Hello,

We sell robotics kits to schools and college labs from a catalogue. Teachers keep asking for a tracked chassis with a servo arm and claw, driven by 2.4 GHz radio, which pupils can build, break and repair with ordinary hand tools. We expect to sell 1,000 a year.

The claw should pick objects up to 40 mm wide off the floor in front of the tracks, turn them on their side, and hold 0.1 kg at full reach. That reach should be at least 350 mm from the arm's first joint. With that load the robot mustn't tip on a level floor, wherever the arm points. The chassis should also carry 5 kg on its back on the level, with the arm parked forward.

It works indoors on hard floors and carpet. It should do 0.3 m/s on the level, climb a carpeted 20 degree ramp unloaded, cross 10 mm cable covers and last a 30 minute lesson. Without the arm it must fit a 350 x 260 mm storage tray, and the whole robot should weigh under 3 kg so that a child can lift it.

Schools already have our 12 V, 2 A supplies with XT60 leads, and must be able to charge from those with the battery in place. They also stock standard servos (40 x 20 x 40.5 mm, 25-tooth output), so please use that size. Pupils will bolt on their own sensors with M3 screws. One switch on the robot must cut all drives, and it must stop by itself if the radio is lost.

This is a middle-priced product: cost matters, but it has to survive classrooms. We have a general workshop for metal, wood and plastics, with printers and an assembly bench, and the usual subcontractors for castings, mouldings, pressings, springs, turned parts, circuit boards and finishing.

Regards,
Product manager, school robotics

## Design

Two cases size this robot. One is the claw holding 0.1 kg with the arm stretched level, which sets the shoulder servo. The other is the same arm pointing over the stern, which sets where the shoulder must stop and where the heavy things go. The 5 kg on its back matters for balance, and when the tracks turn on the spot.

**Hull and tracks**

I make the hull from two side plates joined by four cross plates, all 2 mm 5052 aluminium, laser cut and bent. A moulded tub would need a tool about 300 mm long for only 1,000 a year, and a cracked one is scrap. Here a pupil replaces one plate. The side plates' top edges fold in as tabs for the deck. The 5 kg stands behind the arm, on the rear 59 mm of the deck, of which slots leave 36 mm. With 119 mm between screws the stress is (49 x 119 / 4) / (36 x 2² / 6) = 61 MPa, against a yield of 193. The slots are 3.2 mm wide, so M3 screws fit them.

For the track I compare a closed rubber belt with pinned links. A torn belt means a new belt; a broken link means pushing out two pins. Links win: 70 a side at 9.35 mm pitch, moulded in nylon, 38 mm wide. At 140,000 links and as many pins a year, moulding and cold heading suit both. Each track runs on five 38 mm acetal wheels with 626 bearings. The idler is raised to 58 mm, so the track meets a cable cover on a slope. The hull's lowest points, round the road axles, are 23.6 - 8 = 15.6 mm up. The idler's slot gives 6 mm of travel, which takes up one link of wear.

An axle nut drawn to 3 N m clamps with about 3 / (0.2 x 0.006) = 2.5 kN. A nylon spacer alone would creep, so a steel bush inside it takes the force: 2,500 / 20 mm² = 125 MPa.

The two 37 mm gear motors lie crosswise on one line. The hull is 136 mm wide inside and each motor takes 53 mm with its tags, which leaves 30 mm for wiring. An 18-tooth sprocket moves the track 168 mm a turn, so 150 rpm at 8 V gives 0.42 m/s. On the ramp, track friction aside, each motor needs 2.3 x 9.81 x sin 20° x 0.0269 / 2 = 0.10 N m of its rated 0.2. Spinning on the spot with 5 kg aboard is worse. With friction of 0.5 and the weight spread evenly along the tracks, the scrub moment is 0.5 x 72 x 0.1745 / 4 = 1.6 N m; over 192 mm between tracks that is 8 N a side, or 0.22 N m. That is just over the rating and well under the 0.8 N m peak, so it is for short spells. The controller won't enforce them: about 3 x 0.22 / 0.8 = 0.8 A is below its 1.2 A limit.

**0.1 kg at arm's length**

A turntable under the arm is the obvious sixth axis. I leave it out, because the tracks already turn the robot on the spot, and it would add a servo, a large bearing and height. The price is coarser aiming. Five servos remain: shoulder, elbow, wrist pitch, wrist roll and claw.

The links are 105, 129 and 70.5 mm, with the claw beyond. From shoulder to fingertips that makes 395 mm with the jaws wide open and 412 closed. To pick up from the floor the hand points straight down with the wrist 200 mm ahead of the shoulder. That takes the shoulder 36 degrees up, the elbow 63 down and the wrist 63 down, all within range, and the fingers land about 60 mm ahead of the tracks.

I estimate that the empty arm held level loads the shoulder with 0.98 N m. The load adds 0.1 x 9.81 x 0.40 = 0.39, so 1.37 in all. I rate a servo at half its stall torque. A 20 kg cm servo then gives 0.98 and fails; a 30 kg cm one gives about 1.45 and passes only if that estimate holds. The elbow sees about 0.8 N m, which a 20 kg cm servo would hold, but it gets the same type to keep spares simple. Wrist pitch sees about 0.32, within the 0.45 of a cheaper servo, which also does for roll and claw.

Each pitch joint is held on both sides: a horn on the servo's spline, and a flanged 3 x 8 x 4 bearing on the cradle's back wall. A 10 N sideways knock at the claw is 4 N m. Across legs 53 mm apart that is a pair of 75 N forces; with one leg the servo's shaft would take the whole moment. The U-brackets and cradles are the same 2 mm sheet, with one standard hole pattern, so most of them repeat.

In the claw one servo turns a toothed crank that meshes 1:1 with a second. Parallel guide links keep the jaws nearly parallel, where simple scissor jaws would squeeze a 40 mm block out. Near closing each jaw presses with 0.45 / (2 x 0.031) = 7.3 N. At a friction of 0.2 two jaws hold 2.9 N, against the load's 1 N.

**Over the stern**

The arm and load weigh about 0.575 kg, and the shoulder is 89.5 mm ahead of the rear axle. Stretched backward they would overturn with 1.37 - 0.575 x 9.81 x 0.0895 = 0.87 N m. The rest, some 1.8 kg centred about 60 mm ahead of that axle, resists with 1.06. That would leave 0.2 N m, too little for an arm that goes limp and drops when the switch is thrown. So a fixed stop ends the shoulder's travel at upright. It costs the reach behind, but the tracks can turn the robot instead. The forearm then tips with at most 0.8 - 0.575 x 9.81 x 0.0895 = 0.3 N m at rest, which leaves 0.76.

The stop is a 4 mm aluminium plate on the back wall of the shoulder's cradle, just behind the upper arm's right leg. The leg meets it 31 mm above the joint, so the servo's 2.9 N m peak presses with 2.9 / 0.031 = 94 N, and the upper of its two M3 screws takes 94 x 38 / 14 = 255 N.

The 120 g battery sits in the bow, 161 mm ahead of the axle, and alone provides 0.19 of the 1.06; amidships, about 85 mm ahead, it would provide half of that. A tail skid would help, but it would drag on ramps. Instead the controller limits the pitch joints to 90 degrees a second, with every stop ramped. It drives the tracks only with the claw ahead of the shoulder.

**Power and leads**

A 7.4 V, 2,200 mAh pack feeds one board under the deck through a 15 A fuse. Two 6 V rails of 5 A each cover the servos' stall currents: 2 x 2.5 A for the arm, 3 x 1.4 A for the hand. The charger is on the board, behind an XT60 at the rear. A rocker at the stern switches off every drive through a power transistor. The arm's leads run in spiral wraps, and their spare length hangs in loops under the deck, from which the joints draw.

**Building it**

Each side plate gets its motor and sprocket, then the cross plates join the sides. Wheels follow, then the tracks, closed with a last pin. The arm's cradles and claw are built on the bench, and the shoulder's stop goes on before the servo covers its screws. The pedestal is bolted to the deck before the board goes under it, and holes in the board let a 2 mm key reach those screws later. Each servo is centred before its horn goes on. Four M4 screws then hold the deck and arm to the hull, so the whole top lifts off for service once its leads are unplugged.

**Against the brief**

- Tray: met, about 306 x 230 mm without the arm.
- Mass: met at 2.3 kg, partly estimated.
- Reach: met, 395 mm at worst. Holding 0.1 kg there: not shown, since 1.37 of 1.45 N m leaves 6% and the arm's own share is an estimate. The arm must be weighed and tested; if it fails, the hand must get lighter or the servo stronger. Starting a lift at the full ramp briefly exceeds the rating but not the 2.9 N m peak.
- 40 mm objects: met, the jaws open to 50 mm at the tips. Floor pick-up and turning on the side: met, with roll of 90 degrees each way.
- 5 kg on the back: met standing on the level, for a load that fits between the two aerials, 80 mm apart. The buyer must still say if loads of 59 x 80 mm will do; wider ones need the aerials moved. The load's centre is then about 16 mm behind the rear axle and tips with 49 x 0.016 = 0.8 N m, against at least 1.5 from the robot with its arm forward. Pulling away with it is to be tested, and long turns on the spot with a full deck stay open until the motors are rated above 0.22 N m. A start at full grip, 0.5 x 72 = 36 N or 4.9 m/s², would tip with at least 5 x 4.9 x 0.123 = 3 N m, against the 0.7 left. So the controller ramps the tracks' voltage by 4.6 V a second, also when the radio is lost: 0.39 m/s then takes 1.6 s, or 0.24 m/s². With the load's centre 100 mm above the deck that tips with 5 x 0.24 x 0.223 = 0.27 N m, and the robot's own mass adds about 0.06; the 0.7 would be used up with the centre about 0.4 m above the deck. The price is that the robot takes about 0.3 m to stop. The switch skips that ramp, so throwing it while the loaded robot backs is to be tested too: 0.24 x 0.7 / 0.33 = 0.5 m/s², or 4 N of drag, tips it. If gears and tracks drag more, the load must be shorter, so that it sits further forward.
- Speed: about 0.39 m/s on the pack's 7.4 V before load, to be tested on carpet. Ramp: torque met at 0.10 of 0.2 N m, if track friction, still to be measured, takes less than the other 0.1; grip of nylon on carpet to be tested. Cable covers: 15.6 mm clear, climbing them to be tested.
- No tipping: met on paper by 0.76 N m while the servos hold, to be tested together with the controller's limits. If the switch is thrown with the forearm over the stern, the limp arm rests on its stop and tips with the same 0.3 N m against 1.06; the jolt as it drops onto the stop is to be tested. A dead stop of all three pitch joints from 113 degrees a second would tip the robot, so the drop's speed must be worked out; a faster one needs a buffer on the stop. On a slope the arm must stay forward.
- 30 minutes: to be tested; the pack allows 2.2 / 0.5 = 4.4 A on average.
- Standard servos: met for shoulder and elbow; the other three are 40.7 x 19.7 mm, but a 40 x 20 one fits their mounts. M3 mounting: met, with 3.2 mm slots. Hand tools: met, if the kit comes with its clinch parts and wheel bearings pressed in and the motor leads soldered. Charging from the 12 V supply: provided, to be tested.
- Cut-off switch and stop on lost radio: provided, to be tested with the firmware.
- Surviving classrooms: not shown. Drops and wear are to be tested, and the motor shafts' load under the overhung sprockets worked out.
- Price: not costed; it needs quotes, and a target from the buyer.

Some weak spots stay open. There is no suspension, and no encoder on the tracks, so a straight line is up to the driver. The sprockets overhang the motors' own shafts, and how their teeth run in the links still has to be tried. The track motors' gearboxes aren't sealed against dust. The servos have no brakes, so the arm sinks when the switch is thrown, and toward the stern only the shoulder's stop catches it. Whether that is safe enough among pupils is for the buyer to say.

design.py (build123d, millimetres) builds the pieces and their assembly, and ends with product, the parts list, where each made piece names the folder of its shop programs. Its other words: bodies: what moves as one, the first standing still; joins: how the copies of a body hold; joints: a tree, each at 0 in the pose drawn; flexible: thin and springy; loops: pins that close a linkage; couples: gears, screws, belts and cables; rolls: how it runs on the floor; cables: drawn only; order: each copy with the way it comes from, and how far; show: about six seconds of the product at work; along: threaded on before the wire is fixed; in_place: wound, tied or threaded where it sits; carries: the load of its use; yearly: how many are made in a year; spec: the ratings, loads, sizes and flows of such a product; drives: what moves each axis; tools: tool points with their payload. Part 1 of 3:

FILE: design.py
"""Tracked chassis with a five-servo arm and claw. +x is forward, x = 0 is the rear road wheel's axle."""
import cmath
from math import acos, atan, ceil, cos, degrees, hypot, pi, radians, sin, tan

from build123d import *


SHEET, BEND_R = 2, 2
FOLD = SHEET + BEND_R
M3_HOLE, M3_CLEAR, M4_HOLE, M4_CLEAR, M5_CLEAR, M6_HOLE = 3.2, 3.4, 4.2, 4.5, 5.5, 6.2
CLINCH = {3: (4.2, 6.3, 1.5), 4: (5.4, 7.9, 2)}  # self-clinching nuts M3 and M4: the hole, and the body across and high
EDGE, LEAD = 0.3, 0.5  # chamfers: a broken edge, and a lead-in
SIDES = (-1, 1)  # right, left
LOW = (Align.CENTER, Align.CENTER, Align.MIN)
HIGH = (Align.CENTER, Align.CENTER, Align.MAX)

# Running gear: places are (x, z)
TRACK_Y, TRACK_W, PITCH, LINKS = 96, 38, 9.35, 70
KNUCKLE_R, KNUCKLE_GAP, GROUSER, GROUSER_X, GUIDE_PLAY = 1.6, 0.3, 3, (-1, 1.2), 0.4
BRIDGE = KNUCKLE_R + 0.25
FAST_KNUCKLES, FREE_KNUCKLES = [(2.7, 6.8), (12.2, 17.2)], [(0, 2.4), (7.1, 11.9)]  # from the link's middle outward
PIN_D, PIN_BORE, PIN_FREE, PIN_HEAD, PIN_HEAD_H, PIN_ROUND, PIN_POINT = 1.5, 1.55, 1.75, 2.4, 0.6, 0.25, 0.4
PIN_GRIP, PIN_GRIP_L = 1.62, 1.5  # only a knurled neck under the head is tight: about 60 N push a pin home, or out from its point
PIN_L = 2 * FAST_KNUCKLES[-1][1]
FREE_X = PITCH - (PIN_FREE - PIN_D) / 2  # the free bore is set back by its play, so that the taut track has the sprocket's pitch
WINDOW_X, WINDOW_L, WINDOW_W, WINDOW_FLARE, TOOTH_Y = 5.4, 4.4, 3.4, 0.6, 9.5
WHEEL_D, WHEEL_W, WHEEL_WALL, WHEEL_HUB = 38, 10, 2.2, 8
BEARING_D, BEARING_W, AXLE_D, WHEEL_SEAT = 19, 6, 6, 18.92  # 626 ball bearing
RIM_R = WHEEL_D / 2 + KNUCKLE_R + 0.02  # from an axle to the line of a link's pins
WRAP_R = hypot(RIM_R, PITCH / 2)  # the pins' circle round a wheel
ROAD_Z = GROUSER + RIM_R
AXLES = {"rear": (0, ROAD_Z), "middle": (84, ROAD_Z), "front": (174.5, ROAD_Z), "idler": (202, 58), "top": (65, 90.5)}
TAKE_UP = (-2, 4)  # the idler's slot, behind its spacer: it takes up one link's length, and is set for 5 to 8 mm of sag
SPROCKET, TEETH = (-31.5, 61.5), 18
PITCH_R = PITCH / 2 / sin(pi / TEETH)
ROOT_R, FLANK_R, TIP_R, SPOKE_R, POST_R, TOOTH_W, TIP_W = 24.7, 26.5, 28.2, 19.5, 12.7, 3.8, 2.2
POST_L = 2 * TOOTH_Y - SHEET
MOTOR_D, MOTOR_OFFSET, MOTOR_PCD, MOTOR_L = 37, 7, 31, 48  # 37 mm gear motor
BOSS_D, BOSS_H, SHAFT_D, SHAFT_L, SHAFT_FLAT = 12, 6, 6, 21, 2.5
COUPLING_D, COUPLING_FLAT, COUPLING_BORE, COUPLING_Y, GRUB_AT, GRUB_L = 15, 6, 15, 75, 6, 5
COUPLING_L = TRACK_Y + POST_L / 2 - COUPLING_Y

# Hull
HULL_Y = 70
INNER_Y = HULL_Y - SHEET
WHEEL_FACE = TRACK_Y + WHEEL_W / 2
AXLE_EAR, SPACER_D, SPACER_NOSE = 8, 12, 11
BUSH_D, BUSH_FLANGE_D, BUSH_FLANGE_T = 8, 11, 1  # a steel bush in each nylon spacer takes the axle screw's pull
BUSH_L = WHEEL_FACE - BEARING_W - HULL_Y
SPACER_Y, SPACER_L, SPACER_BORE = HULL_Y + BUSH_FLANGE_T, BUSH_L - BUSH_FLANGE_T, BUSH_D + 0.2
COLLAR_D, COLLAR_T, COLLAR_GAP = 19, 1.5, 0.5
COLLAR_Z = WHEEL_FACE - WHEEL_HUB - COLLAR_GAP - COLLAR_T - SPACER_Y
DECK_Z, DECK_X, DECK_SCREWS = 121, (-45.5, 106.5), [(-32.5, 59.5), (93.5, 59.5)]
DECK_TABS, TAB_Y, SLOT_W = [(-43, -20), (82, 104)], 52, 3.2
FLANGE_H, FLANGE_HOLE = 14, 9
# Cross plates: the middle of the outer face, its tilt nose-down, and the screws along it
CROSS = {"floor": ((161, 54), 0, (-10, 10)), "front deck": ((147, 95.5), 0, (-23, 6)), "nose": ((192.5, 81), 47, (-7, 10)), "rear": ((-75, 69), -76, (-6, 6))}
AERIAL_X, AERIAL_Y, AERIAL_D, AERIAL_BORE, AERIAL_L = -20, 41.5, 3.1, 1.5, 37

# Standard servo, 40 x 20 x 40.5, with a 25-tooth spline; heights are from its bottom
SERVO_L, SERVO_W, SERVO_MID = 40, 20, -10
HAND_L, HAND_W, SERVO_PLAY, GROMMET = 40.7, 19.7, 0.3, (2, 6, 3.5)  # the MG996R's case, its play in a window, and a lead's grommet
EAR_Z, EAR_TOP, CASE_TOP, BOSS_TOP, SPLINE_TOP, HORN_TOP = 27.5, 30, 37, 40.5, 44, 45.5
EARS = [(SERVO_MID + x, y) for x in (-24.5, 24.5) for y in (-5, 5)]
ROLL_BOLTS = [(SERVO_MID + x * 24, y) for x in SIDES for y in (-5, 5)]  # inward in the ears' holes, so that the heads clear the bends
CASE_SCREWS, CASE_SCREW_SEAT = [(SERVO_MID + x * 18, y * 7.7) for x in SIDES for y in SIDES], 1.2
SPLINE_D, SPLINE_ROOT, SPLINE_TEETH, SPLINE_L, SPLINE_PLAY = 5.9, 5.4, 25, 3, 0.02  # 25T servo spline
HORN_D, HORN_T, HORN_HUB, HORN_H, PATTERN_R, PATTERN_D = 20, 3, 9, 4.5, 7, 8
PATTERN = [(PATTERN_R, 0), (0, PATTERN_R), (-PATTERN_R, 0), (0, -PATTERN_R)]

# Arm
PEDESTAL_X, CHANNEL_L, CHANNEL_W, CHANNEL_H, CHANNEL_HOLES, CHANNEL_PITCH = 57.5, 90, 44, 29, 32, 34
FOOT_X = CHANNEL_HOLES + PATTERN_R
FEET = [(x * FOOT_X, y * CHANNEL_PITCH) for x in SIDES for y in SIDES]
FOOT_SCREW_L, FOOT_WASHER_D, FOOT_WASHER_T = 10, 9, 0.8  # an ISO 7093 washer bridges the deck's slot with 35 mm2, which 1 N m loads with 47 MPa
AXIS_H, CRADLE_Y, SERVO_Y = 14, 3, -20
FOOT_STUDS, CRADLE_STUD_L = [(-PATTERN_R, 5), (PATTERN_R, -6)], 8  # on an angle bracket's foot, clear of the cradle's reliefs
# The screws under the shoulder's servo, and the clinch studs under those of elbow and wrist
CRADLE_SCREWS = [(x, CRADLE_Y + y) for x, y in PATTERN[1:]]
CRADLE_STUDS = [[(x, CRADLE_Y + y) for x, y in FOOT_STUDS], [(2 * SERVO_MID - x, CRADLE_Y + y) for x, y in FOOT_STUDS]]
LEG_W, LEG_L, LEG_Y, WRIST_LEG_Y = 25, 52.5, 27.5, -33.7
PIVOT_D, PIVOT_SEAT, PIVOT_FLANGE, PIVOT_W = 8, 8.05, 0.9, 4  # F693ZZ ball bearing, a slip fit in its leg
SLEEVE_D, SHIM, STUD_L = 6, 0.3, 12
WALL_Y = PIVOT_W + SHIM - PIVOT_FLANGE - LEG_Y
SLEEVE_L = SHIM - WRIST_LEG_Y - LEG_Y
ANGLE_REACH, TUBE_RISE, HUB_T, HUB_D, HUB_L = 24, 2, 3.5, 9.96, 10  # a hub's spigot lies in the tube
TUBE_D, TUBE_WALL, TUBE_L, TUBE_SCREW, TUBE_SCREW_TURN = 13, 2, 50, 6, 45
TUBE_SEAT, TUBE_SEAT_L = 10, HUB_L + 1  # each end is bored to H7
CROSS_SCREW_L, CROSS_SCREW_TIP = 12, 4.86  # its tip jacks the hub against the tube's wall
UPPER_L = 2 * LEG_L
TUBE_X = ANGLE_REACH + SHEET + HUB_T
FORE_L = 2 * TUBE_X + TUBE_L - 2 * SERVO_MID
ROLL_Y = (LEG_Y + WRIST_LEG_Y) / 2 - SERVO_MID
SHOULDER_UP, ELBOW_DOWN, WRIST_DOWN = 41, 48, 119
# The controller's limits for shoulder, elbow and wrist pitch, in degrees a second, and a second squared
ARM_SPEED, ARM_RAMP = 90, 360
STOP_T, STOP_H, STOP_GAP = 4, 32, 0.3  # the shoulder's stop: the upper arm meets it half a degree past upright
STOP_SCREWS = [(2 * SERVO_MID, side * PATTERN_R) for side in SIDES]  # in free holes of the cradle's back wall

# Claw: x runs to the fingertips, z is square to its plate, and the servo is below
FLANGE_T, TONGUE_L, TONGUE_W, TONGUE_SCREWS = 3, 10.5, 16, [(7, -5), (7, 5)]
RECESS_D, RECESS_H = 6.5, 2
CRANK_X, CRANK_Y, GUIDE_X, GUIDE_Y, CRANK_L, CRANK_OPEN, CRANK_MOST = 25, 15, 45, 5, 31, 42, 65
PIVOT_HOLE = 3.05  # reamed close for the M3 pivot screws
# The jaws meet with the cranks at 5 degrees, and the servo may close them 7.2 mm further. Pivots and teeth lose 4.6 of that, and 2.6 are left to squeeze
CRANK_LEAST, JAW_IN, EYE_R, LOBE_R = -2, 2.5, 3.7, 4.5
JAW_TOE, JAW_HOLLOW = 2.5, 0.2  # a jaw toes in by as much as it splays under load, and bears on its first and last tooth
MODULE, CRANK_TEETH = 2, 15  # teeth coarse enough for the laser
PLAY, TIP_SCREW = 0.1, 27
CRANK_Z = 2 * SHEET + PLAY
SERVO_POST_D, SERVO_POST_L = 6, HORN_TOP - EAR_TOP - CRANK_Z
CLAW_POSTS = [(CRANK_X - y, x - CRANK_Y) for x, y in EARS]

# Electrics; a socket's place on the board is (x, y), and at an edge also the way its mouth faces
BOARD_L, BOARD_Y, BOARD_T, BOARD_DROP, STANDOFF_D = 88, (-40, 46), 1.6, 6, 4.2
CHARGER_X, CHARGER_Y = 22, 58  # the corner of the charger's lobe, which passes between the side plate's tabs
BOARD_HOLES = [(-39, -20.5), (-39, 42), (30, -31), (30, 42)]  # the standoffs' flush heads lie between the deck's slots, under the pedestal
SERVO_SOCKETS = [(BOARD_L / 2, y, 0) for y in (-24, -12, 0, 12, 24)]  # wrist pitch, roll, claw, shoulder, elbow
RADIO_SOCKET, SWITCH_SOCKET, THERMISTOR_SOCKET = (-BOARD_L / 2, -6, 180), (-40, 22), (11, 54)
MOTOR_SOCKETS, POWER_SOCKETS = [(-26, 33), (-26, -33)], [(0, 34), (-13, 34)]  # right, left; pack, charging lead
BATTERY, PAD_T, STRAP_W, STRAP_T = (34, 105, 17), 1.5, 20, 1.5
RECEIVER, RECEIVER_AT = (26, 47, 15), (-22, 12)
SWITCH_BOX, SWITCH_AT = (25, 17, 22), (-33, -26)  # the main switch faces aft under the deck's rear edge
CLIP_BORE, CLIP_H = 7, 5
WRAP_D, WRAP_FAT, WRAP_THIN, WRAP_PITCH, WRAP_GAP = 7, 9, 5.5, 11, 1  # spiral wraps
TIE_X, TIE_W, TIE_T, TIE_HEAD = 84, 2.5, 1, (4.5, 4.5, 4)  # the cable tie on the upper arm
TIED_Y, TIED_R = -4, 2  # the wrist servo's lead, where it is tied down on its case
SERVO_LEAD, ARM_EXTENSION, HAND_EXTENSION, CLAW_EXTENSION = 300, 150, 250, 350  # lengths as bought
LOOP_Z, LOOP_R = 75, 11  # the service loops under the deck: their usual depth, and their bend


def polar(r, angle):
    return r * cos(radians(angle)), r * sin(radians(angle))


def outline(*corners):
    """A face through the corners (x, y), or (x, y, radius) where one is rounded."""
    with BuildSketch() as s:
        Polygon(*[c[:2] for c in corners], align=None)
        for x, y, *r in corners:
            if r:
                fillet(s.vertices().sort_by_distance((x, y, 0))[0], r[0])
    face = s.sketch.face()
    return face if face.normal_at().Z > 0 else -face


def both_sides(*corners):
    """The corners of one half, then their mirror images across x."""
    return [*corners, *((x, -y, *r) for x, y, *r in corners[::-1] if y)]


def holes(d, places):
    with Locations(*places):
        Circle(d / 2, mode=Mode.SUBTRACT)


def slot(a, b, w=SLOT_W):
    """A round-ended slot whose tips are a and b."""
    with Locations(((a[0] + b[0]) / 2, (a[1] + b[1]) / 2)):
        SlotOverall(hypot(b[0] - a[0], b[1] - a[1]), w, rotation=0 if a[1] == b[1] else 90, mode=Mode.SUBTRACT)


def horn_holes(*places, centre=PATTERN_D):
    """The servo bracket pattern: a centre hole and four for M3 on a 14 mm circle."""
    holes(centre, places)
    holes(M3_HOLE, [(x + u, y + v) for x, y in places for u, v in PATTERN])


def fold(a, b, toward):
    """A right-angle bend. It starts on the line from a to b on the sheet's outer face, and turns right-handed about it."""
    a, b, toward = Vector(a), Vector(b), Vector(toward)
    revolve(Face(Wire.make_polygon([a, b, b + toward * SHEET, a + toward * SHEET])), Axis(a + toward * FOLD, b - a), 90)


def cross_frame(name):
    (x, z), tilt, _ = CROSS[name]
    return Location((x, 0, z), (0, tilt, 0))


def point(frame, *place):
    return (frame * Pos(*place)).position


def way(frame, *direction):
    return point(frame, *direction) - frame.position


CROSS_SCREWS = [(p.X, p.Z) for name, (_, _, screws) in CROSS.items() for x in screws for p in [point(cross_frame(name), x, 0, -FLANGE_HOLE)]]
MOTOR_HOLES = [polar(MOTOR_PCD / 2, 60 * k) for k in range(6)]
MOTOR_PLACES = [(SPROCKET[0] + x, SPROCKET[1] - MOTOR_OFFSET + z) for x, z in MOTOR_HOLES]


# ---------------------------------------------------------------- hull

def make_right_side_plate():
    top, (idler_x, idler_z) = DECK_Z - FOLD, AXLES["idler"]
    with BuildPart() as plate:
        with BuildSketch(Plane.XZ):
            add(outline((-76.5, 51.5, 5), (-3, 17.5), (3, 17.5), (36, 29, 4), (60, 29, 4), (78, 24), (89, 21), (110, 29, 4), (146, 29, 4), (171, 18.5),
                        (180, 19.5), (208, 53.5), (206, 61), (176.5, 93, 2), (119, 93, 4), (94, 110, 2), (99, 113.5, 2), (106, 113.5, 1.5), (106, top),
                        (-43, top), (-43, 108.5), (-15, 106.5, 2.5), (-15, 100, 2.5), (-68.5, 85, 5)))
            with Locations(*[AXLES[k] for k in ("rear", "middle", "front")]):
                Circle(AXLE_EAR)
            with Locations((idler_x + sum(TAKE_UP) / 2, idler_z)):
                SlotCenterToCenter(sum(TAKE_UP), 2 * AXLE_EAR)
            with Locations((-42.5, 112.4)):  # ear with a spare hole
                Circle(4.5)
            holes(M6_HOLE, [axle for name, axle in AXLES.items() if name != "idler"])
            slot((idler_x + TAKE_UP[0] - M6_HOLE / 2, idler_z), (idler_x + TAKE_UP[1] + M6_HOLE / 2, idler_z), M6_HOLE)
            holes(BOSS_D + 0.3, [SPROCKET])
            holes(M3_CLEAR, [*CROSS_SCREWS, *MOTOR_PLACES, (61.5, 43), (-42.5, 112.4)])
            holes(8, [(66, 73.5)])  # spare cable hole
            add(outline((10, 55.5, 3.5), (55, 55.5, 3.5), (60, 72, 3.5), (15, 72, 3.5)), mode=Mode.SUBTRACT)
            add(outline((70, 55.5, 3.5), (129, 55.5, 3.5), (136, 72, 3.5), (76, 72, 3.5)), mode=Mode.SUBTRACT)
            add(outline((78, 97, 2), (103, 97, 1.5), (85.5, 111, 2), (78, 111, 2)), mode=Mode.SUBTRACT)
        extrude(amount=-SHEET)
        for (x0, x1), (x, y) in zip(DECK_TABS, DECK_SCREWS):
            fold((x1, 0, top), (x0, 0, top), (0, 1, 0))
            with BuildSketch(Plane.XY.offset(DECK_Z)):
                add(outline((x0, FOLD), (x1, FOLD), (x1, HULL_Y - TAB_Y, 3), (x0, HULL_Y - TAB_Y, 3)))
                holes(CLINCH[4][0], [(x, HULL_Y - y)])
            extrude(amount=-SHEET)
    return plate.part


def make_left_side_plate():
    with BuildPart() as plate:
        add(mirror(make_right_side_plate(), Plane.XZ, mode=Mode.PRIVATE))
    return plate.part


def cross_plate(face, x0, x1, name):
    """The face, with a flange from x0 to x1 bent down at each end."""
    y = INNER_Y - FOLD
    with BuildPart() as plate:
        extrude(face, amount=SHEET, dir=(0, 0, -1))
        fold((x1, y, 0), (x0, y, 0), (0, 0, -1))
        fold((x0, -y, 0), (x1, -y, 0), (0, 0, -1))
        with BuildSketch(Plane.XZ.offset(INNER_Y - SHEET), Plane.XZ.offset(-INNER_Y)):
            add(outline((x0, -FOLD), (x1, -FOLD), (x1, -FLANGE_H, 3), (x0, -FLANGE_H, 3)))
            holes(CLINCH[3][0], [(x, -FLANGE_HOLE) for x in CROSS[name][2]])
        extrude(amount=SHEET)
    return plate.part


def make_floor():
    with BuildSketch() as face:
        Rectangle(56, 2 * (INNER_Y - FOLD))
        for x in (-18, -6, 6, 18):  # the outer two take the battery strap
            slot((x, -55), (x, 55), 4)
    return cross_plate(face.sketch, -28, 28, "floor")


def make_front_deck():
    y = INNER_Y - FOLD
    with BuildSketch() as face:
        add(outline(*both_sides((-33, y), (30, y), (33, y - 3))))
        for side in SIDES:
            slot((-16.5, side * 8), (-16.5, side * 57))
            slot((15, side * 8), (15, side * 57))
            slot((28.5, side * 27), (28.5, side * 59.5))
        slot((28.5, -20), (28.5, 20))
    return cross_plate(face.sketch, -33, 26, "front deck")


def make_nose_plate():
    y = INNER_Y - FOLD
    with BuildSketch() as face:
        add(outline(*both_sides((-16.5, 36), (-13, 40), (-13, y), (16, y), (16, y - 2), (22, 0))))
        for x, half in ((-8.5, 40), (0, 44), (8.5, 40)):
            slot((x, -half), (x, half), 3.5)
        holes(8, [(0, -54), (0, 54)])
    return cross_plate(face.sketch, -13, 16, "nose")


def make_rear_plate():
    with BuildSketch() as face:
        Rectangle(30, 2 * (INNER_Y - FOLD))
        for x, half in ((-8, 40), (0, 44), (8, 40)):
            slot((x, -half), (x, half), 3.5)
        holes(8, [(0, -54), (0, 54)])
    return cross_plate(face.sketch, -15, 15, "rear")


def make_upper_deck():
    lengthwise = [(-61, -21, 29), (-61, 36, 82), (61, -21, 29), (61, 36, 82), (-48, 51, 72), (-CHANNEL_PITCH, -11, 22), (-CHANNEL_PITCH, 36, 87),
                  (-20.5, 7, 22), (-15, 7, 22), (0, 7, 18), (7, -6, 19), (13, -6, 19), (28, 7, 22), (CHANNEL_PITCH, 7, 22), (55.5, 7, 22),
                  (0, 58, 70), (7, 65, 85), (12.5, 58, 76)]  # y, from x, to x
    aerials = AERIAL_Y - SLOT_W
    crosswise = [(AERIAL_X, -aerials, aerials), (26, -43, 43), (72.5, -28, -8), (PEDESTAL_X + FOOT_X, -48, -4), (PEDESTAL_X + FOOT_X, 4, 48)]
    with BuildPart() as deck:
        with BuildSketch():
            add(outline(*both_sides((DECK_X[0], INNER_Y, 3), (DECK_X[1], INNER_Y, 3))))
            holes(M4_CLEAR, [(x, side * y) for x, y in DECK_SCREWS for side in SIDES])
            holes(AERIAL_D + 0.1, [(AERIAL_X, side * AERIAL_Y) for side in SIDES])
            holes(STANDOFF_D, [(PEDESTAL_X + x, -y) for x, y in BOARD_HOLES])  # for the board's clinch standoffs
            for y, x0, x1 in lengthwise:
                slot((x0, y), (x1, y))
            for x, y0, y1 in crosswise:
                slot((x, y0), (x, y1))
            with Locations((42, 0)):  # takes a standard servo
                Rectangle(SERVO_W + 0.5, SERVO_L + 1, mode=Mode.SUBTRACT)
                Rectangle(14, 49, mode=Mode.SUBTRACT)
                holes(4, [(y, x - SERVO_MID) for x, y in EARS])
            add(outline((51, 43, 2), (55, 39, 2), (83, 39, 2), (87, 43, 2), (87, 51, 2), (83, 55, 2), (55, 55, 2), (51, 51, 2)), mode=Mode.SUBTRACT)  # cable way
        extrude(amount=SHEET)
    return deck.part


def make_aerial_tube():
    with BuildPart() as tube:
        Cylinder(AERIAL_D / 2, AERIAL_L, align=LOW)
        Cylinder(AERIAL_BORE / 2, AERIAL_L, align=LOW, mode=Mode.SUBTRACT)
    return tube.part


# ---------------------------------------------------------------- running gear

def knuckle_spans(spans):
    """Each knuckle's two ends across the whole link."""
    return [(-y1, y1) for y0, y1 in spans if not y0] + [span for y0, y1 in spans if y0 for span in ((y0, y1), (-y1, -y0))]


def make_track_link():
    """x runs from the link's own pin to the next one; z points to the wheels."""
    near = KNUCKLE_R + KNUCKLE_GAP
    with BuildSketch() as fast:
        Circle(KNUCKLE_R)
        Polygon((0, -KNUCKLE_R), (GROUSER_X[1], -KNUCKLE_R), (near + GROUSER_X[1], 0), (near + GROUSER_X[1], KNUCKLE_R), (0, KNUCKLE_R), align=None)
    with BuildSketch() as free:
        with Locations((PITCH, 0)):
            Circle(KNUCKLE_R)
            Rectangle(near, KNUCKLE_R, align=(Align.MAX, Align.MIN))
    with BuildPart() as link:
        with Locations((PITCH / 2, 0, 0)):
            Box(PITCH - 2 * near, TRACK_W, KNUCKLE_R, align=LOW)
            with Locations(*[(0, side * y, 0) for y in (1.8, 6.5, 12.9, TRACK_W / 2 - 0.5) for side in SIDES]):  # tread ribs
                Box(PITCH - 2 * near, 1, 1, align=HIGH)
        for section, spans in ((fast, FAST_KNUCKLES), (free, FREE_KNUCKLES)):
            for y0, y1 in knuckle_spans(spans):
                extrude(Plane.XZ.offset(-y0) * section.sketch, amount=y1 - y0, dir=(0, 1, 0))
        with BuildSketch(Plane.YZ.offset(GROUSER_X[0])):  # grouser, bridging the previous link's knuckles
            Polygon((-15.5, -1), (-13, -GROUSER), (13, -GROUSER), (15.5, -1), align=None)
            for y0, y1 in knuckle_spans(FREE_KNUCKLES):
                with Locations(((y0 + y1) / 2, 0)):
                    Rectangle(y1 - y0 + 2 * KNUCKLE_GAP, 2 * BRIDGE, mode=Mode.SUBTRACT)
        extrude(amount=GROUSER_X[1] - GROUSER_X[0])
        for side in SIDES:  # guide horns
            with BuildSketch(Plane.XY.offset(KNUCKLE_R)), Locations((PITCH / 2, side * (WHEEL_W / 2 + GUIDE_PLAY + 0.8))):
                Rectangle(4.2, 1.6)
            with BuildSketch(Plane.XY.offset(KNUCKLE_R + 5)), Locations((PITCH / 2, side * (WHEEL_W / 2 + GUIDE_PLAY + 0.9))):
                Rectangle(1.8, 0.9)
            horn = loft(mode=Mode.PRIVATE)
            add(horn)
            fillet([link.edges().sort_by_distance(e.center())[0] for e in horn.edges().group_by(Axis.Z)[0]], EDGE)
        with BuildSketch(*[Plane.XZ.offset(side * TOOTH_Y) for side in SIDES]):  # windows, flared to let the teeth in and out
            x0, x1 = WINDOW_X - WINDOW_L / 2, WINDOW_X + WINDOW_L / 2
            Polygon((x0, 0), (x1, 0), (x1 + WINDOW_FLARE, KNUCKLE_R), (x0 - WINDOW_FLARE, KNUCKLE_R), align=None)
        extrude(amount=WINDOW_W / 2, both=True, mode=Mode.SUBTRACT)
        for x, d in ((0, PIN_BORE), (FREE_X, PIN_FREE)):
            with Locations((x, 0, 0)):
                Cylinder(d / 2, TRACK_W, rotation=(90, 0, 0), mode=Mode.SUBTRACT)
    return link.part


def turned(*corners):
    """A solid of revolution about z, from its half section (r, z)."""
    with BuildPart() as part:
        revolve(Plane.XZ * outline(*corners), Axis.Z)
    return part.part


def pin_shank():
    """A track pin's half section, from under its head to its point."""
    r, grip = PIN_D / 2, PIN_GRIP / 2
    return [(PIN_HEAD / 2, 0), (grip, 0), (grip, -PIN_GRIP_L), (r, -PIN_GRIP_L - EDGE), (r, PIN_POINT - PIN_L), (r - PIN_POINT / 2, -PIN_L), (0, -PIN_L)]


def make_track_pin():
    return turned((0, PIN_HEAD_H), (PIN_HEAD / 2, PIN_HEAD_H, PIN_ROUND), *pin_shank())


def make_wheel():
    """The outer face is z = 0. The back is cored out between six ribs."""
    rim, seat, draft, hub_end = WHEEL_D / 2, WHEEL_SEAT / 2, 0.12, -WHEEL_HUB
    hub = seat + 0.7 * WHEEL_WALL
    with BuildPart() as wheel:
        add(turned((seat + LEAD, 0), (rim - draft, 0, 0.6), (rim, -WHEEL_W), (rim - WHEEL_WALL + draft, -WHEEL_W), (rim - WHEEL_WALL, -WHEEL_WALL, 0.6),
                   (hub, -WHEEL_WALL, 0.6), (hub - draft, hub_end), (8, hub_end), (7.95, -BEARING_W), (seat, -BEARING_W), (seat, -LEAD)))
        with BuildSketch(Plane.YZ.offset(hub - 1)) as section:
            Polygon((-0.65, -1), (-0.5, hub_end + 0.5), (0.5, hub_end + 0.5), (0.65, -1), align=None)
        rib = extrude(section.sketch, amount=rim - WHEEL_WALL - hub + 2, dir=(1, 0, 0), mode=Mode.PRIVATE)
        with PolarLocations(0, 6):
            add(rib)
        fillet(wheel.edges(Select.NEW), 0.4)
    return wheel.part


def make_wheel_spacer():
    """It lies between its bush's flange and the bearing's inner ring. The collar stands behind the wheel's hub, and keeps the wheel on its bearing."""
    r, nose, bore, collar, top = SPACER_D / 2, SPACER_NOSE / 2, SPACER_BORE / 2, COLLAR_D / 2, COLLAR_Z + COLLAR_T
    return turned((bore + 0.25, 0), (r - 0.2, 0), (r + 0.05, COLLAR_Z, 0.5), (collar, COLLAR_Z), (collar - 0.05, top), (nose + 0.1, top, 0.5), (nose, SPACER_L), (bore, SPACER_L))


def sprocket_face():
    with BuildSketch() as window:
        Circle(SPOKE_R)
        with Locations((-10.8, 0)):
            Rectangle(2 * SPOKE_R, 2 * SPOKE_R, align=(Align.MIN, Align.CENTER), mode=Mode.SUBTRACT)
        fillet(window.vertices(), 1.2)
    tooth = outline(*both_sides((ROOT_R - 1, TOOTH_W / 2), (FLANK_R, TOOTH_W / 2), (TIP_R, TIP_W / 2, 0.5)))
    with BuildSketch() as disc:
        Circle(ROOT_R)
        with PolarLocations(0, TEETH):
            add(tooth)
        with PolarLocations(0, 3):
            add(window.sketch, mode=Mode.SUBTRACT)
        holes(M3_HOLE, [polar(POST_R, 120 * k) for k in range(3)])
    return disc.sketch


def flatted(d, flat):
    """A round of d with a flat toward -x, that far from its centre."""
    with BuildSketch() as s:
        Circle(d / 2)
        with Locations((-flat, 0)):
            Rectangle(d, d, align=(Align.MAX, Align.CENTER), mode=Mode.SUBTRACT)
    return s.sketch


def make_outer_disc():
    with BuildPart() as disc:
        with BuildSketch():
            add(sprocket_face())
            holes(M5_CLEAR, [(0, 0)])
        extrude(amount=SHEET)
    return disc.part


def make_inner_disc():
    with BuildPart() as disc:
        with BuildSketch():
            add(sprocket_face())
            add(flatted(COUPLING_D + 0.25, COUPLING_FLAT + 0.12), mode=Mode.SUBTRACT)  # keyed on the coupling
        extrude(amount=SHEET)
    return disc.part


def make_coupling():
    r, bore = COUPLING_D / 2, SHAFT_D / 2
    with BuildPart() as coupling:
        add(turned((bore + LEAD, 0), (r - LEAD, 0), (r, LEAD), (r, COUPLING_L - LEAD), (r - LEAD, COUPLING_L), (2.5, COUPLING_L),
                   (2.5, COUPLING_BORE), (bore, COUPLING_BORE), (bore, LEAD)))  # bored for the 6 mm motor shaft, M5 beyond
        with Locations((-COUPLING_FLAT, 0, COUPLING_L)):
            Box(r, COUPLING_D, POST_L + SHEET, align=(Align.MAX, Align.CENTER, Align.MAX), mode=Mode.SUBTRACT)
        with Locations(Location((0, 0, GRUB_AT), (0, -90, 0))):
            Cylinder(2, r, align=LOW, mode=Mode.SUBTRACT)  # M4
    return coupling.part


def track_pins():
    """The pins as x + z j. They lie flat under the road wheels and round the others, and the slack sags between the idler and the top roller."""
    rear, front, idler, top = (complex(*AXLES[k]) for k in ("rear", "front", "idler", "top"))
    ground = [complex(PITCH * (k + 0.5), GROUSER) for k in range(ceil(front.real / PITCH + 0.5))]
    rise = ground[-1] + cmath.rect(PITCH, 2 * atan((ground[-1] - front).real / RIM_R))  # the link that leans on the front wheel

    def laid(sag_r):
        span = top - idler
        sag = (top + idler) / 2 - 1j * span / abs(span) * ((sag_r + WRAP_R) ** 2 - abs(span) ** 2 / 4) ** 0.5
        rounds = [(rise, 0), (idler, WRAP_R), (sag, -sag_r), (top, WRAP_R), (complex(*SPROCKET), PITCH_R), (rear, WRAP_R)]
        leave = [*(cmath.phase(b - a) - acos(max(-1, min(1, (ra - rb) / abs(b - a)))) for (a, ra), (b, rb) in zip(rounds, rounds[1:])), 0]
        line = []
        for (centre, r), arrive, depart in zip(rounds[1:], leave, leave[1:]):
            turn = (depart - arrive) % (2 * pi) - 2 * pi * (r < 0)
            line += [centre + cmath.rect(r, arrive + turn * i / 100) for i in range(101)]
        pins, start, k = [*ground, rise], rise, 0
        while len(pins) <= LINKS:
            while abs(line[k] - pins[-1]) < PITCH:
                start, k = line[k], k + 1
            ahead = (line[k] - start) / abs(line[k] - start)
            off = (pins[-1] - start) / ahead
            start += ahead * (off.real + (PITCH ** 2 - off.imag ** 2) ** 0.5)
            pins.append(start)
        return pins

    deep, flat = 150, 20000
    for _ in range(40):
        pins = laid((deep + flat) / 2)
        deep, flat = ((deep + flat) / 2, flat) if pins[-1].real < pins[0].real else (deep, (deep + flat) / 2)
    return pins


# ---------------------------------------------------------------- arm

def make_channel():
    """The web's outer face is x = 0, the underside z = 0."""
    rows = [(CHANNEL_HOLES, k * CHANNEL_PITCH) for k in (-1, 0, 1)]
    half = CHANNEL_L / 2
    with BuildPart() as channel:
        with BuildSketch(Plane.XY, Plane.XY.offset(CHANNEL_H - SHEET)):
            add(outline(*both_sides((FOLD, half), (CHANNEL_W, half, 4))))
            horn_holes(*rows)
            holes(M3_HOLE, [(FOOT_X, -14), (FOOT_X, 14)])
        extrude(amount=SHEET)
        fold((FOLD, -half, 0), (FOLD, half, 0), (0, 0, 1))
        fold((FOLD, half, CHANNEL_H), (FOLD, -half, CHANNEL_H), (0, 0, -1))
        with BuildSketch(Plane.YZ), Locations((0, CHANNEL_H / 2)):
            Rectangle(CHANNEL_L, CHANNEL_H - 2 * FOLD)
            horn_holes(*[(y, 0) for _, y in rows])
        extrude(amount=SHEET)
    return channel.part


def make_cradle():
    """The servo's axis is y. Its bottom faces the back wall, and its ears lie on the two tabs."""
    wall, tongue, inner, outer, low = 20, 19.2, 20.6, 29, FOLD - AXIS_H
    back, ears = WALL_Y + FOLD, SERVO_Y + EAR_Z
    half = [(wall, back), (wall, -7, 1), (outer, -7, 2), (outer, ears - FOLD), (inner, ears - FOLD), (inner, ears - FOLD - 2, 0.6),
            (tongue, ears - FOLD - 2, 0.6), (tongue, 16, 2)]
    with BuildPart() as cradle:
        with BuildSketch(Plane.XY.offset(-AXIS_H)):
            add(outline(*[(SERVO_MID + x, *rest) for x, *rest in half], *[(SERVO_MID - x, *rest) for x, *rest in half[::-1]]))
            holes(M3_HOLE, CRADLE_SCREWS)
            holes(3, [place for studs in CRADLE_STUDS for place in studs])
            holes(PATTERN_D, [(SERVO_MID, -10)])
        extrude(amount=SHEET)
        fold((SERVO_MID + wall, back, -AXIS_H), (SERVO_MID - wall, back, -AXIS_H), (0, 0, 1))
        with BuildSketch(Plane.XZ.offset(-WALL_Y)):
            add(outline((SERVO_MID - wall, low), (SERVO_MID + wall, low), (SERVO_MID + wall, 11.5, 2.5), (SERVO_MID - wall, 11.5, 2.5)))
            horn_holes((2 * SERVO_MID, 0), centre=M3_HOLE)
            horn_holes((0, 0), centre=CLINCH[3][0])  # the pivot's nut
        extrude(amount=-SHEET)
        for x0, x1 in ((SERVO_MID - outer, SERVO_MID - inner), (SERVO_MID + inner, SERVO_MID + outer)):
            fold((x0, ears - FOLD, -AXIS_H), (x1, ears - FOLD, -AXIS_H), (0, 0, 1))
            with BuildSketch(Plane.XZ.offset(-ears)):
                add(outline((x0, low), (x1, low), (x1, 11.5, 2.5), (x0, 11.5, 2.5)))
                holes(M4_HOLE, EARS)
            extrude(amount=SHEET)
    return cradle.part


def make_shoulder_stop():
    """It stands on the outside of the shoulder cradle's back wall, behind the upper arm's right leg. The joint's axis is y."""
    x, face = 2 * SERVO_MID, -LEG_W / 2 - STOP_GAP
    with BuildPart() as stop:
        with BuildSketch(Plane.XZ.offset(-WALL_Y)):
            add(outline((x - 5.5, -12, 2), (x + 5, -12, 2), (x + 5, 16), (face, 20), (face, STOP_H, 1), (x, STOP_H, 2), (x - 5.5, 18)))
            holes(3, STOP_SCREWS)  # M3
        extrude(amount=STOP_T)
    return stop.part


def u_bracket(leg, web, y0, y1):
    """Two legs whose outer faces are y0 and y1, and the web across their ends. The joint's axis is y."""
    half, x = LEG_W / 2, LEG_L - FOLD
    with BuildPart() as bracket:
        for y in (y0, y1 - SHEET):
            extrude(Plane.XZ.offset(-y) * leg, amount=SHEET, dir=(0, 1, 0))
        fold((x, y0, -half), (x, y0, half), (0, 1, 0))
        fold((x, y1, half), (x, y1, -half), (0, -1, 0))
        extrude(Plane.YZ.offset(LEG_L) * web, amount=SHEET, dir=(-1, 0, 0))
        seats = bracket.edges().filter_by(GeomType.CIRCLE).filter_by(lambda e: abs(2 * e.radius - PIVOT_SEAT) < 0.01).sort_by(Axis.Y)
        chamfer([seats[0], seats[-1]], EDGE)
    return bracket.part


def leg_blank(length):
    with BuildSketch() as leg:
        Circle(LEG_W / 2)
        Rectangle(length, LEG_W, align=(Align.MIN, Align.CENTER))
    return leg.sketch


def leg_face(length, centre=PATTERN_D):
    with BuildSketch() as leg:
        add(leg_blank(length))
        horn_holes((0, 0), centre=centre)
    return leg.sketch


def make_arm_bracket():
    with BuildSketch() as leg:
        add(leg_face(LEG_L - FOLD, PIVOT_SEAT))
        holes(M3_HOLE, [(18.5, 0), (35, 0)])
    with BuildSketch() as web:
        Rectangle(2 * (LEG_Y - FOLD), LEG_W)
        horn_holes((0, 0))
        holes(M3_HOLE, [(-17, 0), (17, 0)])
    return u_bracket(leg.sketch, web.sketch, -LEG_Y, LEG_Y)


def make_wrist_bracket():
    with BuildSketch() as web:
        with Locations((ROLL_Y + SERVO_MID, 0)):
            Rectangle(LEG_Y - WRIST_LEG_Y - 2 * FOLD, LEG_W)
            RectangleRounded(HAND_L + 2 * SERVO_PLAY, HAND_W + 2 * SERVO_PLAY, 0.5, mode=Mode.SUBTRACT)
        with Locations((ROLL_Y + SERVO_MID + HAND_L / 2, 0)):  # the lead goes through first, and its grommet passes here
            RectangleRounded(2 * (GROMMET[0] + SERVO_PLAY), GROMMET[1] + 2 * SERVO_PLAY, 0.6, mode=Mode.SUBTRACT)
        holes(M3_HOLE, [(ROLL_Y + x, y) for x, y in ROLL_BOLTS])
    return u_bracket(leg_face(LEG_L - FOLD, PIVOT_SEAT), web.sketch, WRIST_LEG_Y, LEG_Y)


def make_angle_bracket():
    """The upright's outer face is x = 0, the tube's axis is x, and the foot points to -x."""
    half, under = LEG_W / 2, AXIS_H + TUBE_RISE + SHEET
    with BuildSketch() as foot:
        add(leg_blank(SHEET + ANGLE_REACH - FOLD))
        holes(M3_CLEAR, both_sides(*FOOT_STUDS))
    with BuildPart() as bracket:
        extrude(Plane((0, 0, 0), x_dir=(0, 0, -1), z_dir=(-1, 0, 0)) * leg_face(under - FOLD), amount=SHEET)
        fold((-FOLD, half, -under), (-FOLD, -half, -under), (0, 0, 1))
        extrude(Pos(-SHEET - ANGLE_REACH, 0, -under) * foot.sketch, amount=SHEET)
    return bracket.part


def make_tube_hub():
    r, spigot, end = HORN_D / 2, HUB_D / 2, HUB_T + HUB_L
    with BuildPart() as hub:
        add(turned((0, 0), (r - EDGE, 0), (r, EDGE), (r, HUB_T - EDGE), (r - EDGE, HUB_T), (spigot, HUB_T), (spigot, end - LEAD), (spigot - LEAD, end), (0, end)))
        with Locations(*PATTERN):
            Cylinder(1.5, HUB_T, align=LOW, mode=Mode.SUBTRACT)  # M3
        with Locations(Rot(0, 0, TUBE_SCREW_TURN) * Pos(0, 0, HUB_T + TUBE_SCREW)):
            Cylinder(1.5, HUB_D, rotation=(0, 90, 0), mode=Mode.SUBTRACT)  # M3 for the cross screw
    return hub.part


def make_tube():
    r, seat = TUBE_D / 2, TUBE_SEAT / 2
    end = [(seat + EDGE, 0), (seat, EDGE), (seat, TUBE_SEAT_L), (r - TUBE_WALL, TUBE_SEAT_L)]
    with BuildPart() as tube:
        add(turned((r, 0), (r, TUBE_L), *[(x, TUBE_L - z) for x, z in end], *end[::-1]))
        with Locations(*[Location((0, 0, z), (0, 90, 0)) for z in (TUBE_SCREW, TUBE_L - TUBE_SCREW)]):
            Cylinder(M3_HOLE / 2, TUBE_D, align=LOW, mode=Mode.SUBTRACT)
    return tube.part


def make_pivot_sleeve():
    r, bore = SLEEVE_D / 2, M3_HOLE / 2
    return turned((bore, 0), (r, 0), (r, SLEEVE_L - LEAD), (r - LEAD, SLEEVE_L), (bore, SLEEVE_L))


# ---------------------------------------------------------------- claw

def make_claw_flange():
    """A disc for the roll servo's horn, with a tongue under the claw plate; z points to the fingers. Milled in one."""
    with BuildPart() as flange:
        Cylinder(HORN_D / 2, FLANGE_T, align=LOW)
        Box(TONGUE_W, FLANGE_T, TONGUE_L, align=(Align.CENTER, Align.MAX, Align.MIN))
        Cylinder(RECESS_D / 2, RECESS_H, align=LOW, mode=Mode.SUBTRACT)  # room for the horn's screw
        with Locations(*PATTERN[1::2]):
            Cylinder(M3_HOLE / 2, FLANGE_T, align=LOW, mode=Mode.SUBTRACT)
        with Locations(*[(y, 0, x) for x, y in TONGUE_SCREWS]):
            Cylinder(1.5, 2 * FLANGE_T, rotation=(90, 0, 0), mode=Mode.SUBTRACT)  # M3
    return flange.part


def make_claw_plate():
    end = CLAW_POSTS[0][1] - 3
    with BuildPart() as plate:
        with BuildSketch():
            add(outline((FLANGE_T, 9), (FLANGE_T, -9), (12, -16), (16, -25), (16, end + 3), (20, end), (30, end), (34, end + 3), (34, -25), (38, -16), (49.5, -9, 1.5), (49.5, 9, 1.5),
                        (CRANK_X, 21, 8)))
            with Locations(*CLAW_POSTS[:2]):  # a lobe round each outer post
                Circle(LOBE_R)
            with Locations((CRANK_X, -CRANK_Y)):
                Circle(13.5)
                Circle(HORN_D / 2 + 0.5, mode=Mode.SUBTRACT)
            with Locations((CRANK_X, -37)):
                RectangleRounded(9, 16, 1.5, mode=Mode.SUBTRACT)
            holes(M3_HOLE, [*TONGUE_SCREWS, *CLAW_POSTS])
            holes(PIVOT_HOLE, [(CRANK_X, CRANK_Y), (GUIDE_X, GUIDE_Y), (GUIDE_X, -GUIDE_Y)])
            holes(7, [(37.5, 0)])
            holes(4, [(13.5, 0)])
        extrude(amount=SHEET)
    return plate.part


def crank_face(angles):
    """A crank along x, with involute teeth at those angles."""
    pitch_r, pressure = MODULE * CRANK_TEETH / 2, radians(20)
    base, root, tip = pitch_r * cos(pressure), pitch_r - 1.25 * MODULE, pitch_r + 0.9 * MODULE

    def flank(r, side):
        roll = acos(min(1, base / r))
        return polar(r, side * degrees((pi * MODULE / 2 - 0.15) / (2 * pitch_r) + tan(pressure) - pressure - tan(roll) + roll))

    with BuildSketch() as tooth:
        with BuildLine():
            for side in SIDES:
                Line(flank(root - 1, side), flank(base, side))
                ThreePointArc(flank(base, side), flank(pitch_r + 0.3, side), flank(tip, side))
            for r in (root - 1, tip):
                Line(flank(r, -1), flank(r, 1))
        make_face()
    with BuildSketch() as crank:
        Circle(root)
        with Locations((CRANK_L / 2, 0)):
            SlotCenterToCenter(CRANK_L, 9.5)
        with Locations(*[Rot(0, 0, a) for a in angles]):
            add(tooth.sketch)
        holes(M3_HOLE, PATTERN[::2])
        holes(PIVOT_HOLE, [(CRANK_L, 0)])
    return crank.sketch


def make_drive_crank():
    with BuildPart() as crank:
        with BuildSketch():
            add(crank_face([66 + 360 / CRANK_TEETH * k for k in range(6)]))
            holes(7, [(0, 0)])
        extrude(amount=SHEET)
    return crank.part


def make_idle_crank():
    with BuildPart() as crank:
        with BuildSketch():
            add(crank_face([-66 - 360 / CRANK_TEETH * (k + 0.5) for k in range(5)]))
            holes(PIVOT_HOLE, [(0, 0)])
        extrude(amount=SHEET)
    return crank.part


def make_guide_link():
    with BuildPart() as link:
        with BuildSketch():
            with Locations((0, 0), (CRANK_L, 0)):
                Circle(EYE_R)
            Rectangle(CRANK_L, 3, align=(Align.MIN, Align.CENTER))
            holes(PIVOT_HOLE, [(0, 0), (CRANK_L, 0)])
        extrude(amount=SHEET)
    return link.part


def make_finger_plate():
    """The left finger's way up; the origin is the guide link's pin."""
    heel, jaw = (CRANK_X - GUIDE_X, CRANK_Y - GUIDE_Y), -GUIDE_Y - JAW_IN
    grip = [(23 + 1.5 * k, jaw - 1.5 * k * tan(radians(JAW_TOE)) + 0.7 * (k % 2) + JAW_HOLLOW * (0 < k < 6)) for k in range(7)]
    with BuildPart() as finger:
        with BuildSketch():
            add(outline((heel[0] - 1.6, heel[1] - 3.2), (-1.6, -3.2), (2, -1), (19, -1, 1), *grip, (32, 4.5, 6), (1.5, 4.5, 12), (heel[0] + 1.6, heel[1] + 3.2)))
            with Locations(heel, (0, 0)):
                Circle(EYE_R)
            holes(PIVOT_HOLE, [heel, (0, 0)])
            holes(M3_HOLE, [(TIP_SCREW, 0)])
        extrude(amount=SHEET)
    return finger.part


def make_servo_post():
    r, h = SERVO_POST_D / 2, SERVO_POST_L
    return turned((1.5, 0), (r - EDGE, 0), (r, EDGE), (r, h - EDGE), (r - EDGE, h), (1.5, h))  # M3 through


def board_face():
    x, (left, right) = BOARD_L / 2, BOARD_Y
    return outline((-x, left), (x, left), (x, right), (CHARGER_X, right, 1), (CHARGER_X, CHARGER_Y), (-x, CHARGER_Y))


def make_board():
    with BuildPart() as board:
        with BuildSketch():
            add(board_face())
            holes(M3_HOLE, BOARD_HOLES)
            holes(M3_HOLE, FEET)  # a 2 mm key reaches the pedestal's screws through these
            holes(1.7, [(x + side * 3.96 / 2, y) for x, y in MOTOR_SOCKETS for side in SIDES])  # JST VH pins
            holes(1.8, [(x + side * 2.5, y) for x, y in POWER_SOCKETS for side in SIDES])  # XT30 pins
        extrude(amount=BOARD_T)
    return board.part


# ---------------------------------------------------------------- bought parts

def screw(d, length, head, height, cross=True, face=0):
    """A round-headed screw with a cross recess or a hexagon socket. face: the washer face under its head."""
    r, lift = d / 2, 0.3 * bool(face)
    with BuildPart() as part:
        with BuildSketch(Plane.XZ):
            with BuildLine():
                under = [(face / 2, 0), (face / 2, lift)] * bool(face)
                Polyline((head / 4, height), (0, height), (0, -length), (0.78 * r, -length), (r, 0.12 * d - length), (r, 0), *under, (head / 2, lift), (head / 2, height * 0.35))
                SagittaArc((head / 2, height * 0.35), (head / 4, height), -height * 0.12)
            make_face()
        revolve(axis=Axis.Z)
        with BuildSketch(Plane.XY.offset(height)):
            if cross:
                with PolarLocations(0, 2, angular_range=180):
                    Rectangle(head * 0.48, d * 0.22)
            else:
                RegularPolygon(d / 3, 6, major_radius=False)
        extrude(amount=-height * 0.6, mode=Mode.SUBTRACT)
    return part.part


def pan_screw(d, length):  # ISO 7045
    return screw(d, length, *{3: (5.6, 2.4), 5: (9.5, 3.7)}[d])


def button_screw(d, length):  # ISO 7380
    return screw(d, length, *{3: (5.7, 1.65), 4: (7.6, 2.2)}[d], cross=False)


def set_screw(d, length):  # ISO 4026
    with BuildPart() as part:
        add(turned((0, 0), (d / 2, 0), (d / 2, 0.12 * d - length), (0.39 * d, -length), (0, -length)))
        with BuildSketch():
            RegularPolygon(d / 4, 6, major_radius=False)
        extrude(amount=-d / 2, mode=Mode.SUBTRACT)
    return part.part


def hexagon(flats, height, bore, collar=0):
    """A nut or standoff. collar: a lock nut's nylon ring."""
    with BuildPart() as part:
        with BuildSketch():
            RegularPolygon(flats / 2, 6, major_radius=False)
        extrude(amount=height)
        with Locations((0, 0, height)):
            if collar:
                Cone(flats / 2 - 0.15, flats / 2 - 0.55, collar, align=LOW)
            Cylinder(bore / 2, 2 * height, mode=Mode.SUBTRACT)
    return part.part


def ring(bore, outside, z0, z1):
    return turned((bore / 2, z0), (outside / 2, z0), (outside / 2, z1), (bore / 2, z1))


def axle_bush():
    """The flange stands on the side plate at z = 0."""
    r, bore, flange = BUSH_D / 2, M6_HOLE / 2, BUSH_FLANGE_D / 2
    return turned((bore, 0), (flange, 0), (flange, BUSH_FLANGE_T), (r, BUSH_FLANGE_T), (r, BUSH_L, 0.2), (bore, BUSH_L))


def clinch_nut(d):
    """The body stands on the sheet at z = 0, and the shank goes down into it."""
    shank, body, height = CLINCH[d]
    return turned((d / 2, -0.9), (shank / 2, -0.9), (shank / 2, 0), (body / 2, 0), (body / 2, height), (d / 2, height))


def clinch_stud(d, length):
    """Its flush head lies at z = 0."""
    return turned((0, 0), (d / 2, 0), (d / 2, length - 0.12 * d), (0.39 * d, length), (0, length))


def washer_nut():
    """An M3 nut on its captive washer."""
    with BuildPart() as nut:
        add(ring(M3_HOLE, 7, 0, 0.5))
        with Locations((0, 0, 0.5)):
            add(hexagon(5.5, 2.4, 3))
    return nut.part


def washer_screw():
    """An M3 button head screw on its captive washer, which bears at z = 0."""
    with BuildPart() as part:
        Cylinder(FOOT_WASHER_D / 2, FOOT_WASHER_T, align=LOW)
        with Locations((0, 0, FOOT_WASHER_T)):
            add(button_screw(3, FOOT_SCREW_L))
    return part.part


def cable_clip():
    """The foot sticks on at z = 0, and the leads run along x."""
    with BuildPart() as clip:
        Box(12, 10, 1.2, align=LOW)
        with BuildSketch(Plane.YZ), Locations((0, CLIP_H)):
            Circle(CLIP_BORE / 2 + 1)
            Circle(CLIP_BORE / 2, mode=Mode.SUBTRACT)
        extrude(amount=2.5, both=True)
    return clip.part


def wheel_bearing_outer():
    """With its two shields."""
    r, w = BEARING_D / 2, BEARING_W
    shield = [(5.2, 0.3), (7, 0.3), (7.3, 0.8), (7.7, 0.8), (7.9, 0.3), (8.4, 0.3), (8.4, 0)]
    return turned(*shield, (r, 0, EDGE), (r, w, EDGE), *[(x, w - z) for x, z in shield[::-1]])

def pivot_bearing_outer():
    """The flange stands on z = 0, on the leg's outer face."""
    r, back = PIVOT_D / 2, PIVOT_FLANGE - PIVOT_W
    return turned((2.45, back + 0.3), (3.4, back + 0.3), (3.4, back), (r, back), (r, 0), (4.75, 0), (4.75, PIVOT_FLANGE), (3.4, PIVOT_FLANGE),
                  (3.4, PIVOT_FLANGE - 0.3), (2.45, PIVOT_FLANGE - 0.3))


def gear_motor():
    """The face is z = 0, and the shaft is on the z axis."""
    with BuildPart() as motor:
        with Locations((0, -MOTOR_OFFSET)):
            add(turned((0, 0), (MOTOR_D / 2, 0, 0.5), (MOTOR_D / 2, -22, 1), (16.5, -22), (16.5, 3 - MOTOR_L), (16, 3 - MOTOR_L), (16, -MOTOR_L),
                       (4, -MOTOR_L), (4, -MOTOR_L - 2), (0, -MOTOR_L - 2)))
            with Locations(*MOTOR_HOLES):
                Cylinder(1.5, 4, align=HIGH, mode=Mode.SUBTRACT)
            with Locations(*[(side * 11, 0, -MOTOR_L) for side in SIDES]):  # solder tags
                Box(0.6, 3, 5, align=HIGH)
        Cylinder(BOSS_D / 2, BOSS_H, align=LOW)
        Cylinder(SHAFT_D / 2 + 0.03, 2 * BOSS_H, mode=Mode.SUBTRACT)
    return motor.part


def motor_shaft():
    with BuildPart() as shaft:
        add(turned((0, 0.1 - BOSS_H), (SHAFT_D / 2 - 0.01, 0.1 - BOSS_H), (SHAFT_D / 2 - 0.01, SHAFT_L - 0.4), (SHAFT_D / 2 - 0.4, SHAFT_L), (0, SHAFT_L)))
        with Locations((-SHAFT_FLAT, 0, SHAFT_L)):
            Box(SHAFT_D, SHAFT_D, 12, align=(Align.MAX, Align.CENTER, Align.MAX), mode=Mode.SUBTRACT)
    return shaft.part


def servo_middle():
    """The red aluminium shell round an arm servo's motor."""
    with BuildPart() as shell:
        with BuildSketch(Plane.XY.offset(7)), Locations((SERVO_MID, 0)):
            RectangleRounded(SERVO_L, SERVO_W, 1)
            Rectangle(SERVO_L - 3, SERVO_W - 3, mode=Mode.SUBTRACT)
        extrude(amount=17)
    return shell.part


def servo_case(metal_middle=False):
    length, width = (SERVO_L, SERVO_W) if metal_middle else (HAND_L, HAND_W)
    with BuildPart() as case:
        with BuildSketch(), Locations((SERVO_MID, 0)):
            RectangleRounded(length, width, 1)
        extrude(amount=CASE_TOP)
        with BuildSketch(Plane.XY.offset(EAR_Z)):
            with Locations((SERVO_MID, 0)):
                RectangleRounded(55, 18.5, 1.5)
            holes(M4_HOLE, EARS)
        extrude(amount=EAR_TOP - EAR_Z)
        with BuildSketch(Plane.XZ), Locations((SERVO_MID, EAR_TOP)):  # a rib on each ear
            Trapezoid(54, 2.5, 20, align=(Align.CENTER, Align.MIN))
        extrude(amount=0.75, both=True)
        with BuildSketch(Plane.XY.offset(CASE_TOP)), Locations((-7.5, 0)):  # gear hump
            RectangleRounded(32, 17, 2)
        extrude(amount=2)
        with BuildSketch(Plane.XY.offset(CASE_TOP + 2)), Locations((-17.5, 0)):  # recess for the label
            RectangleRounded(10, 15, 1)
        extrude(amount=-0.2, mode=Mode.SUBTRACT)
        Cylinder(6.5, BOSS_TOP, align=LOW)
        with Locations((0, 0, BOSS_TOP)):
            Cylinder(SPLINE_D / 2 + 0.03, 7, align=HIGH, mode=Mode.SUBTRACT)
        with Locations((SERVO_MID + length / 2, 0, 4)):
            Box(2 * GROMMET[0], *GROMMET[1:])
        with BuildSketch(), Locations(*[(SERVO_MID + x * length / 2, y * width / 2) for x in SIDES for y in SIDES]):  # open corners for the screws' heads
            RectangleRounded(8.5, 8.5, 2)
        extrude(amount=CASE_SCREW_SEAT, mode=Mode.SUBTRACT)
        with Locations(*CASE_SCREWS):
            if metal_middle:
                Cylinder(1.6, CASE_SCREW_SEAT, align=LOW)
            else:
                Cylinder(1, CASE_SCREW_SEAT + 6, align=LOW, mode=Mode.SUBTRACT)
        if metal_middle:
            add(servo_middle(), mode=Mode.SUBTRACT)
        else:
            with BuildSketch(Plane.XY.offset(6), Plane.XY.offset(26)), Locations((SERVO_MID, 0)):  # seams of the three-part case
                Rectangle(length, width)
                RectangleRounded(length - 0.5, width - 0.5, 0.8, mode=Mode.SUBTRACT)
            extrude(amount=0.3, mode=Mode.SUBTRACT)
            with Locations((SERVO_MID, 0)):  # dimple in the bottom
                Cylinder(0.8, 0.4, align=LOW, mode=Mode.SUBTRACT)
    return case.part


def spline(play=0):
    """The corners of the 25-tooth servo spline."""
    return [polar((SPLINE_ROOT, SPLINE_D)[k % 2] / 2 + play, 180 * k / SPLINE_TEETH) for k in range(2 * SPLINE_TEETH)]


def disc_horn():
    """Its face is z = 0."""
    r, hub, mouth = HORN_D / 2, HORN_HUB / 2, SPLINE_D / 2 + 0.1
    with BuildPart() as horn:
        add(turned((M3_HOLE / 2, 0), (r - EDGE, 0), (r, -EDGE), (r, -HORN_T), (hub, -HORN_T), (hub, -HORN_H), (mouth, -HORN_H), (mouth - LEAD, LEAD - HORN_H),
                   (M3_HOLE / 2, LEAD - HORN_H)))
        with BuildSketch(Plane.XY.offset(-HORN_H)):
            Polygon(*spline(SPLINE_PLAY), align=None)
        extrude(amount=SPLINE_L, mode=Mode.SUBTRACT)
        with Locations(*PATTERN):
            Cylinder(1.5, HORN_T, align=HIGH, mode=Mode.SUBTRACT)  # M3
    return horn.part


def servo_output():
    with BuildPart() as shaft:
        with Locations((0, 0, SPLINE_TOP - SPLINE_L)):
            Cylinder(SPLINE_D / 2, 7.4, align=HIGH)
        with BuildSketch(Plane.XY.offset(SPLINE_TOP - SPLINE_L)):
            Polygon(*spline(), align=None)
        extrude(amount=SPLINE_L)
        with Locations((0, 0, SPLINE_TOP)):
            Cylinder(1.5, 6, align=HIGH, mode=Mode.SUBTRACT)
    return shaft.part


def block(size, r=1):
    with BuildPart() as part:
        Box(*size, align=LOW)
        fillet(part.edges().filter_by(Axis.Y), r)
    return part.part


def battery_strap():
    """A hook-and-loop band round the pack and the floor between its outer slots."""
    height = BATTERY[2] + PAD_T + SHEET
    with BuildPart() as strap:
        with BuildSketch(Plane.XZ), Locations((0, BATTERY[2] - height / 2)):
            RectangleRounded(BATTERY[0] + 2 * STRAP_T, height + 2 * STRAP_T, 1 + STRAP_T)
            RectangleRounded(BATTERY[0], height, 1, mode=Mode.SUBTRACT)
        extrude(amount=STRAP_W / 2, both=True)
    return strap.part


def socket(length, width, height):
    """A shrouded header whose mouth is at z = height, with a keyway in one wall."""
    with BuildPart() as part:
        Box(length, width, height, align=LOW)
        add(plug(length, width, height, 0), mode=Mode.SUBTRACT)
    return part.part


def plug(length, width, height, grip=0.04, proud=5):
    with BuildPart() as part:
        with Locations((0, 0, 2)):
            Box(length - 1.6 + grip, width - 1.6, height + proud - 2, align=LOW)
            with Locations((0, width / 2, 0)):
                Box(1.5, 1, height + proud - 2, align=(Align.CENTER, Align.MAX, Align.MIN))  # key
    return part.part


def switch_housing():
    """Its face is z = 0, with the bezel on it."""
    with BuildPart() as housing:
        Box(*SWITCH_BOX, align=HIGH)
        with BuildSketch():
            RectangleRounded(21, 15, 1)
            Rectangle(15.4, 10.4, mode=Mode.SUBTRACT)
        extrude(amount=2)
    return housing.part


def switch_rocker():
    with BuildPart() as rocker:
        with BuildSketch(Plane.XZ):
            add(outline((-7.5, 0), (7.5, 0), (7.5, 6, 0.5), (0, 3, 6), (-7.5, 2.5, 0.5)))
        extrude(amount=5, both=True)
    return rocker.part
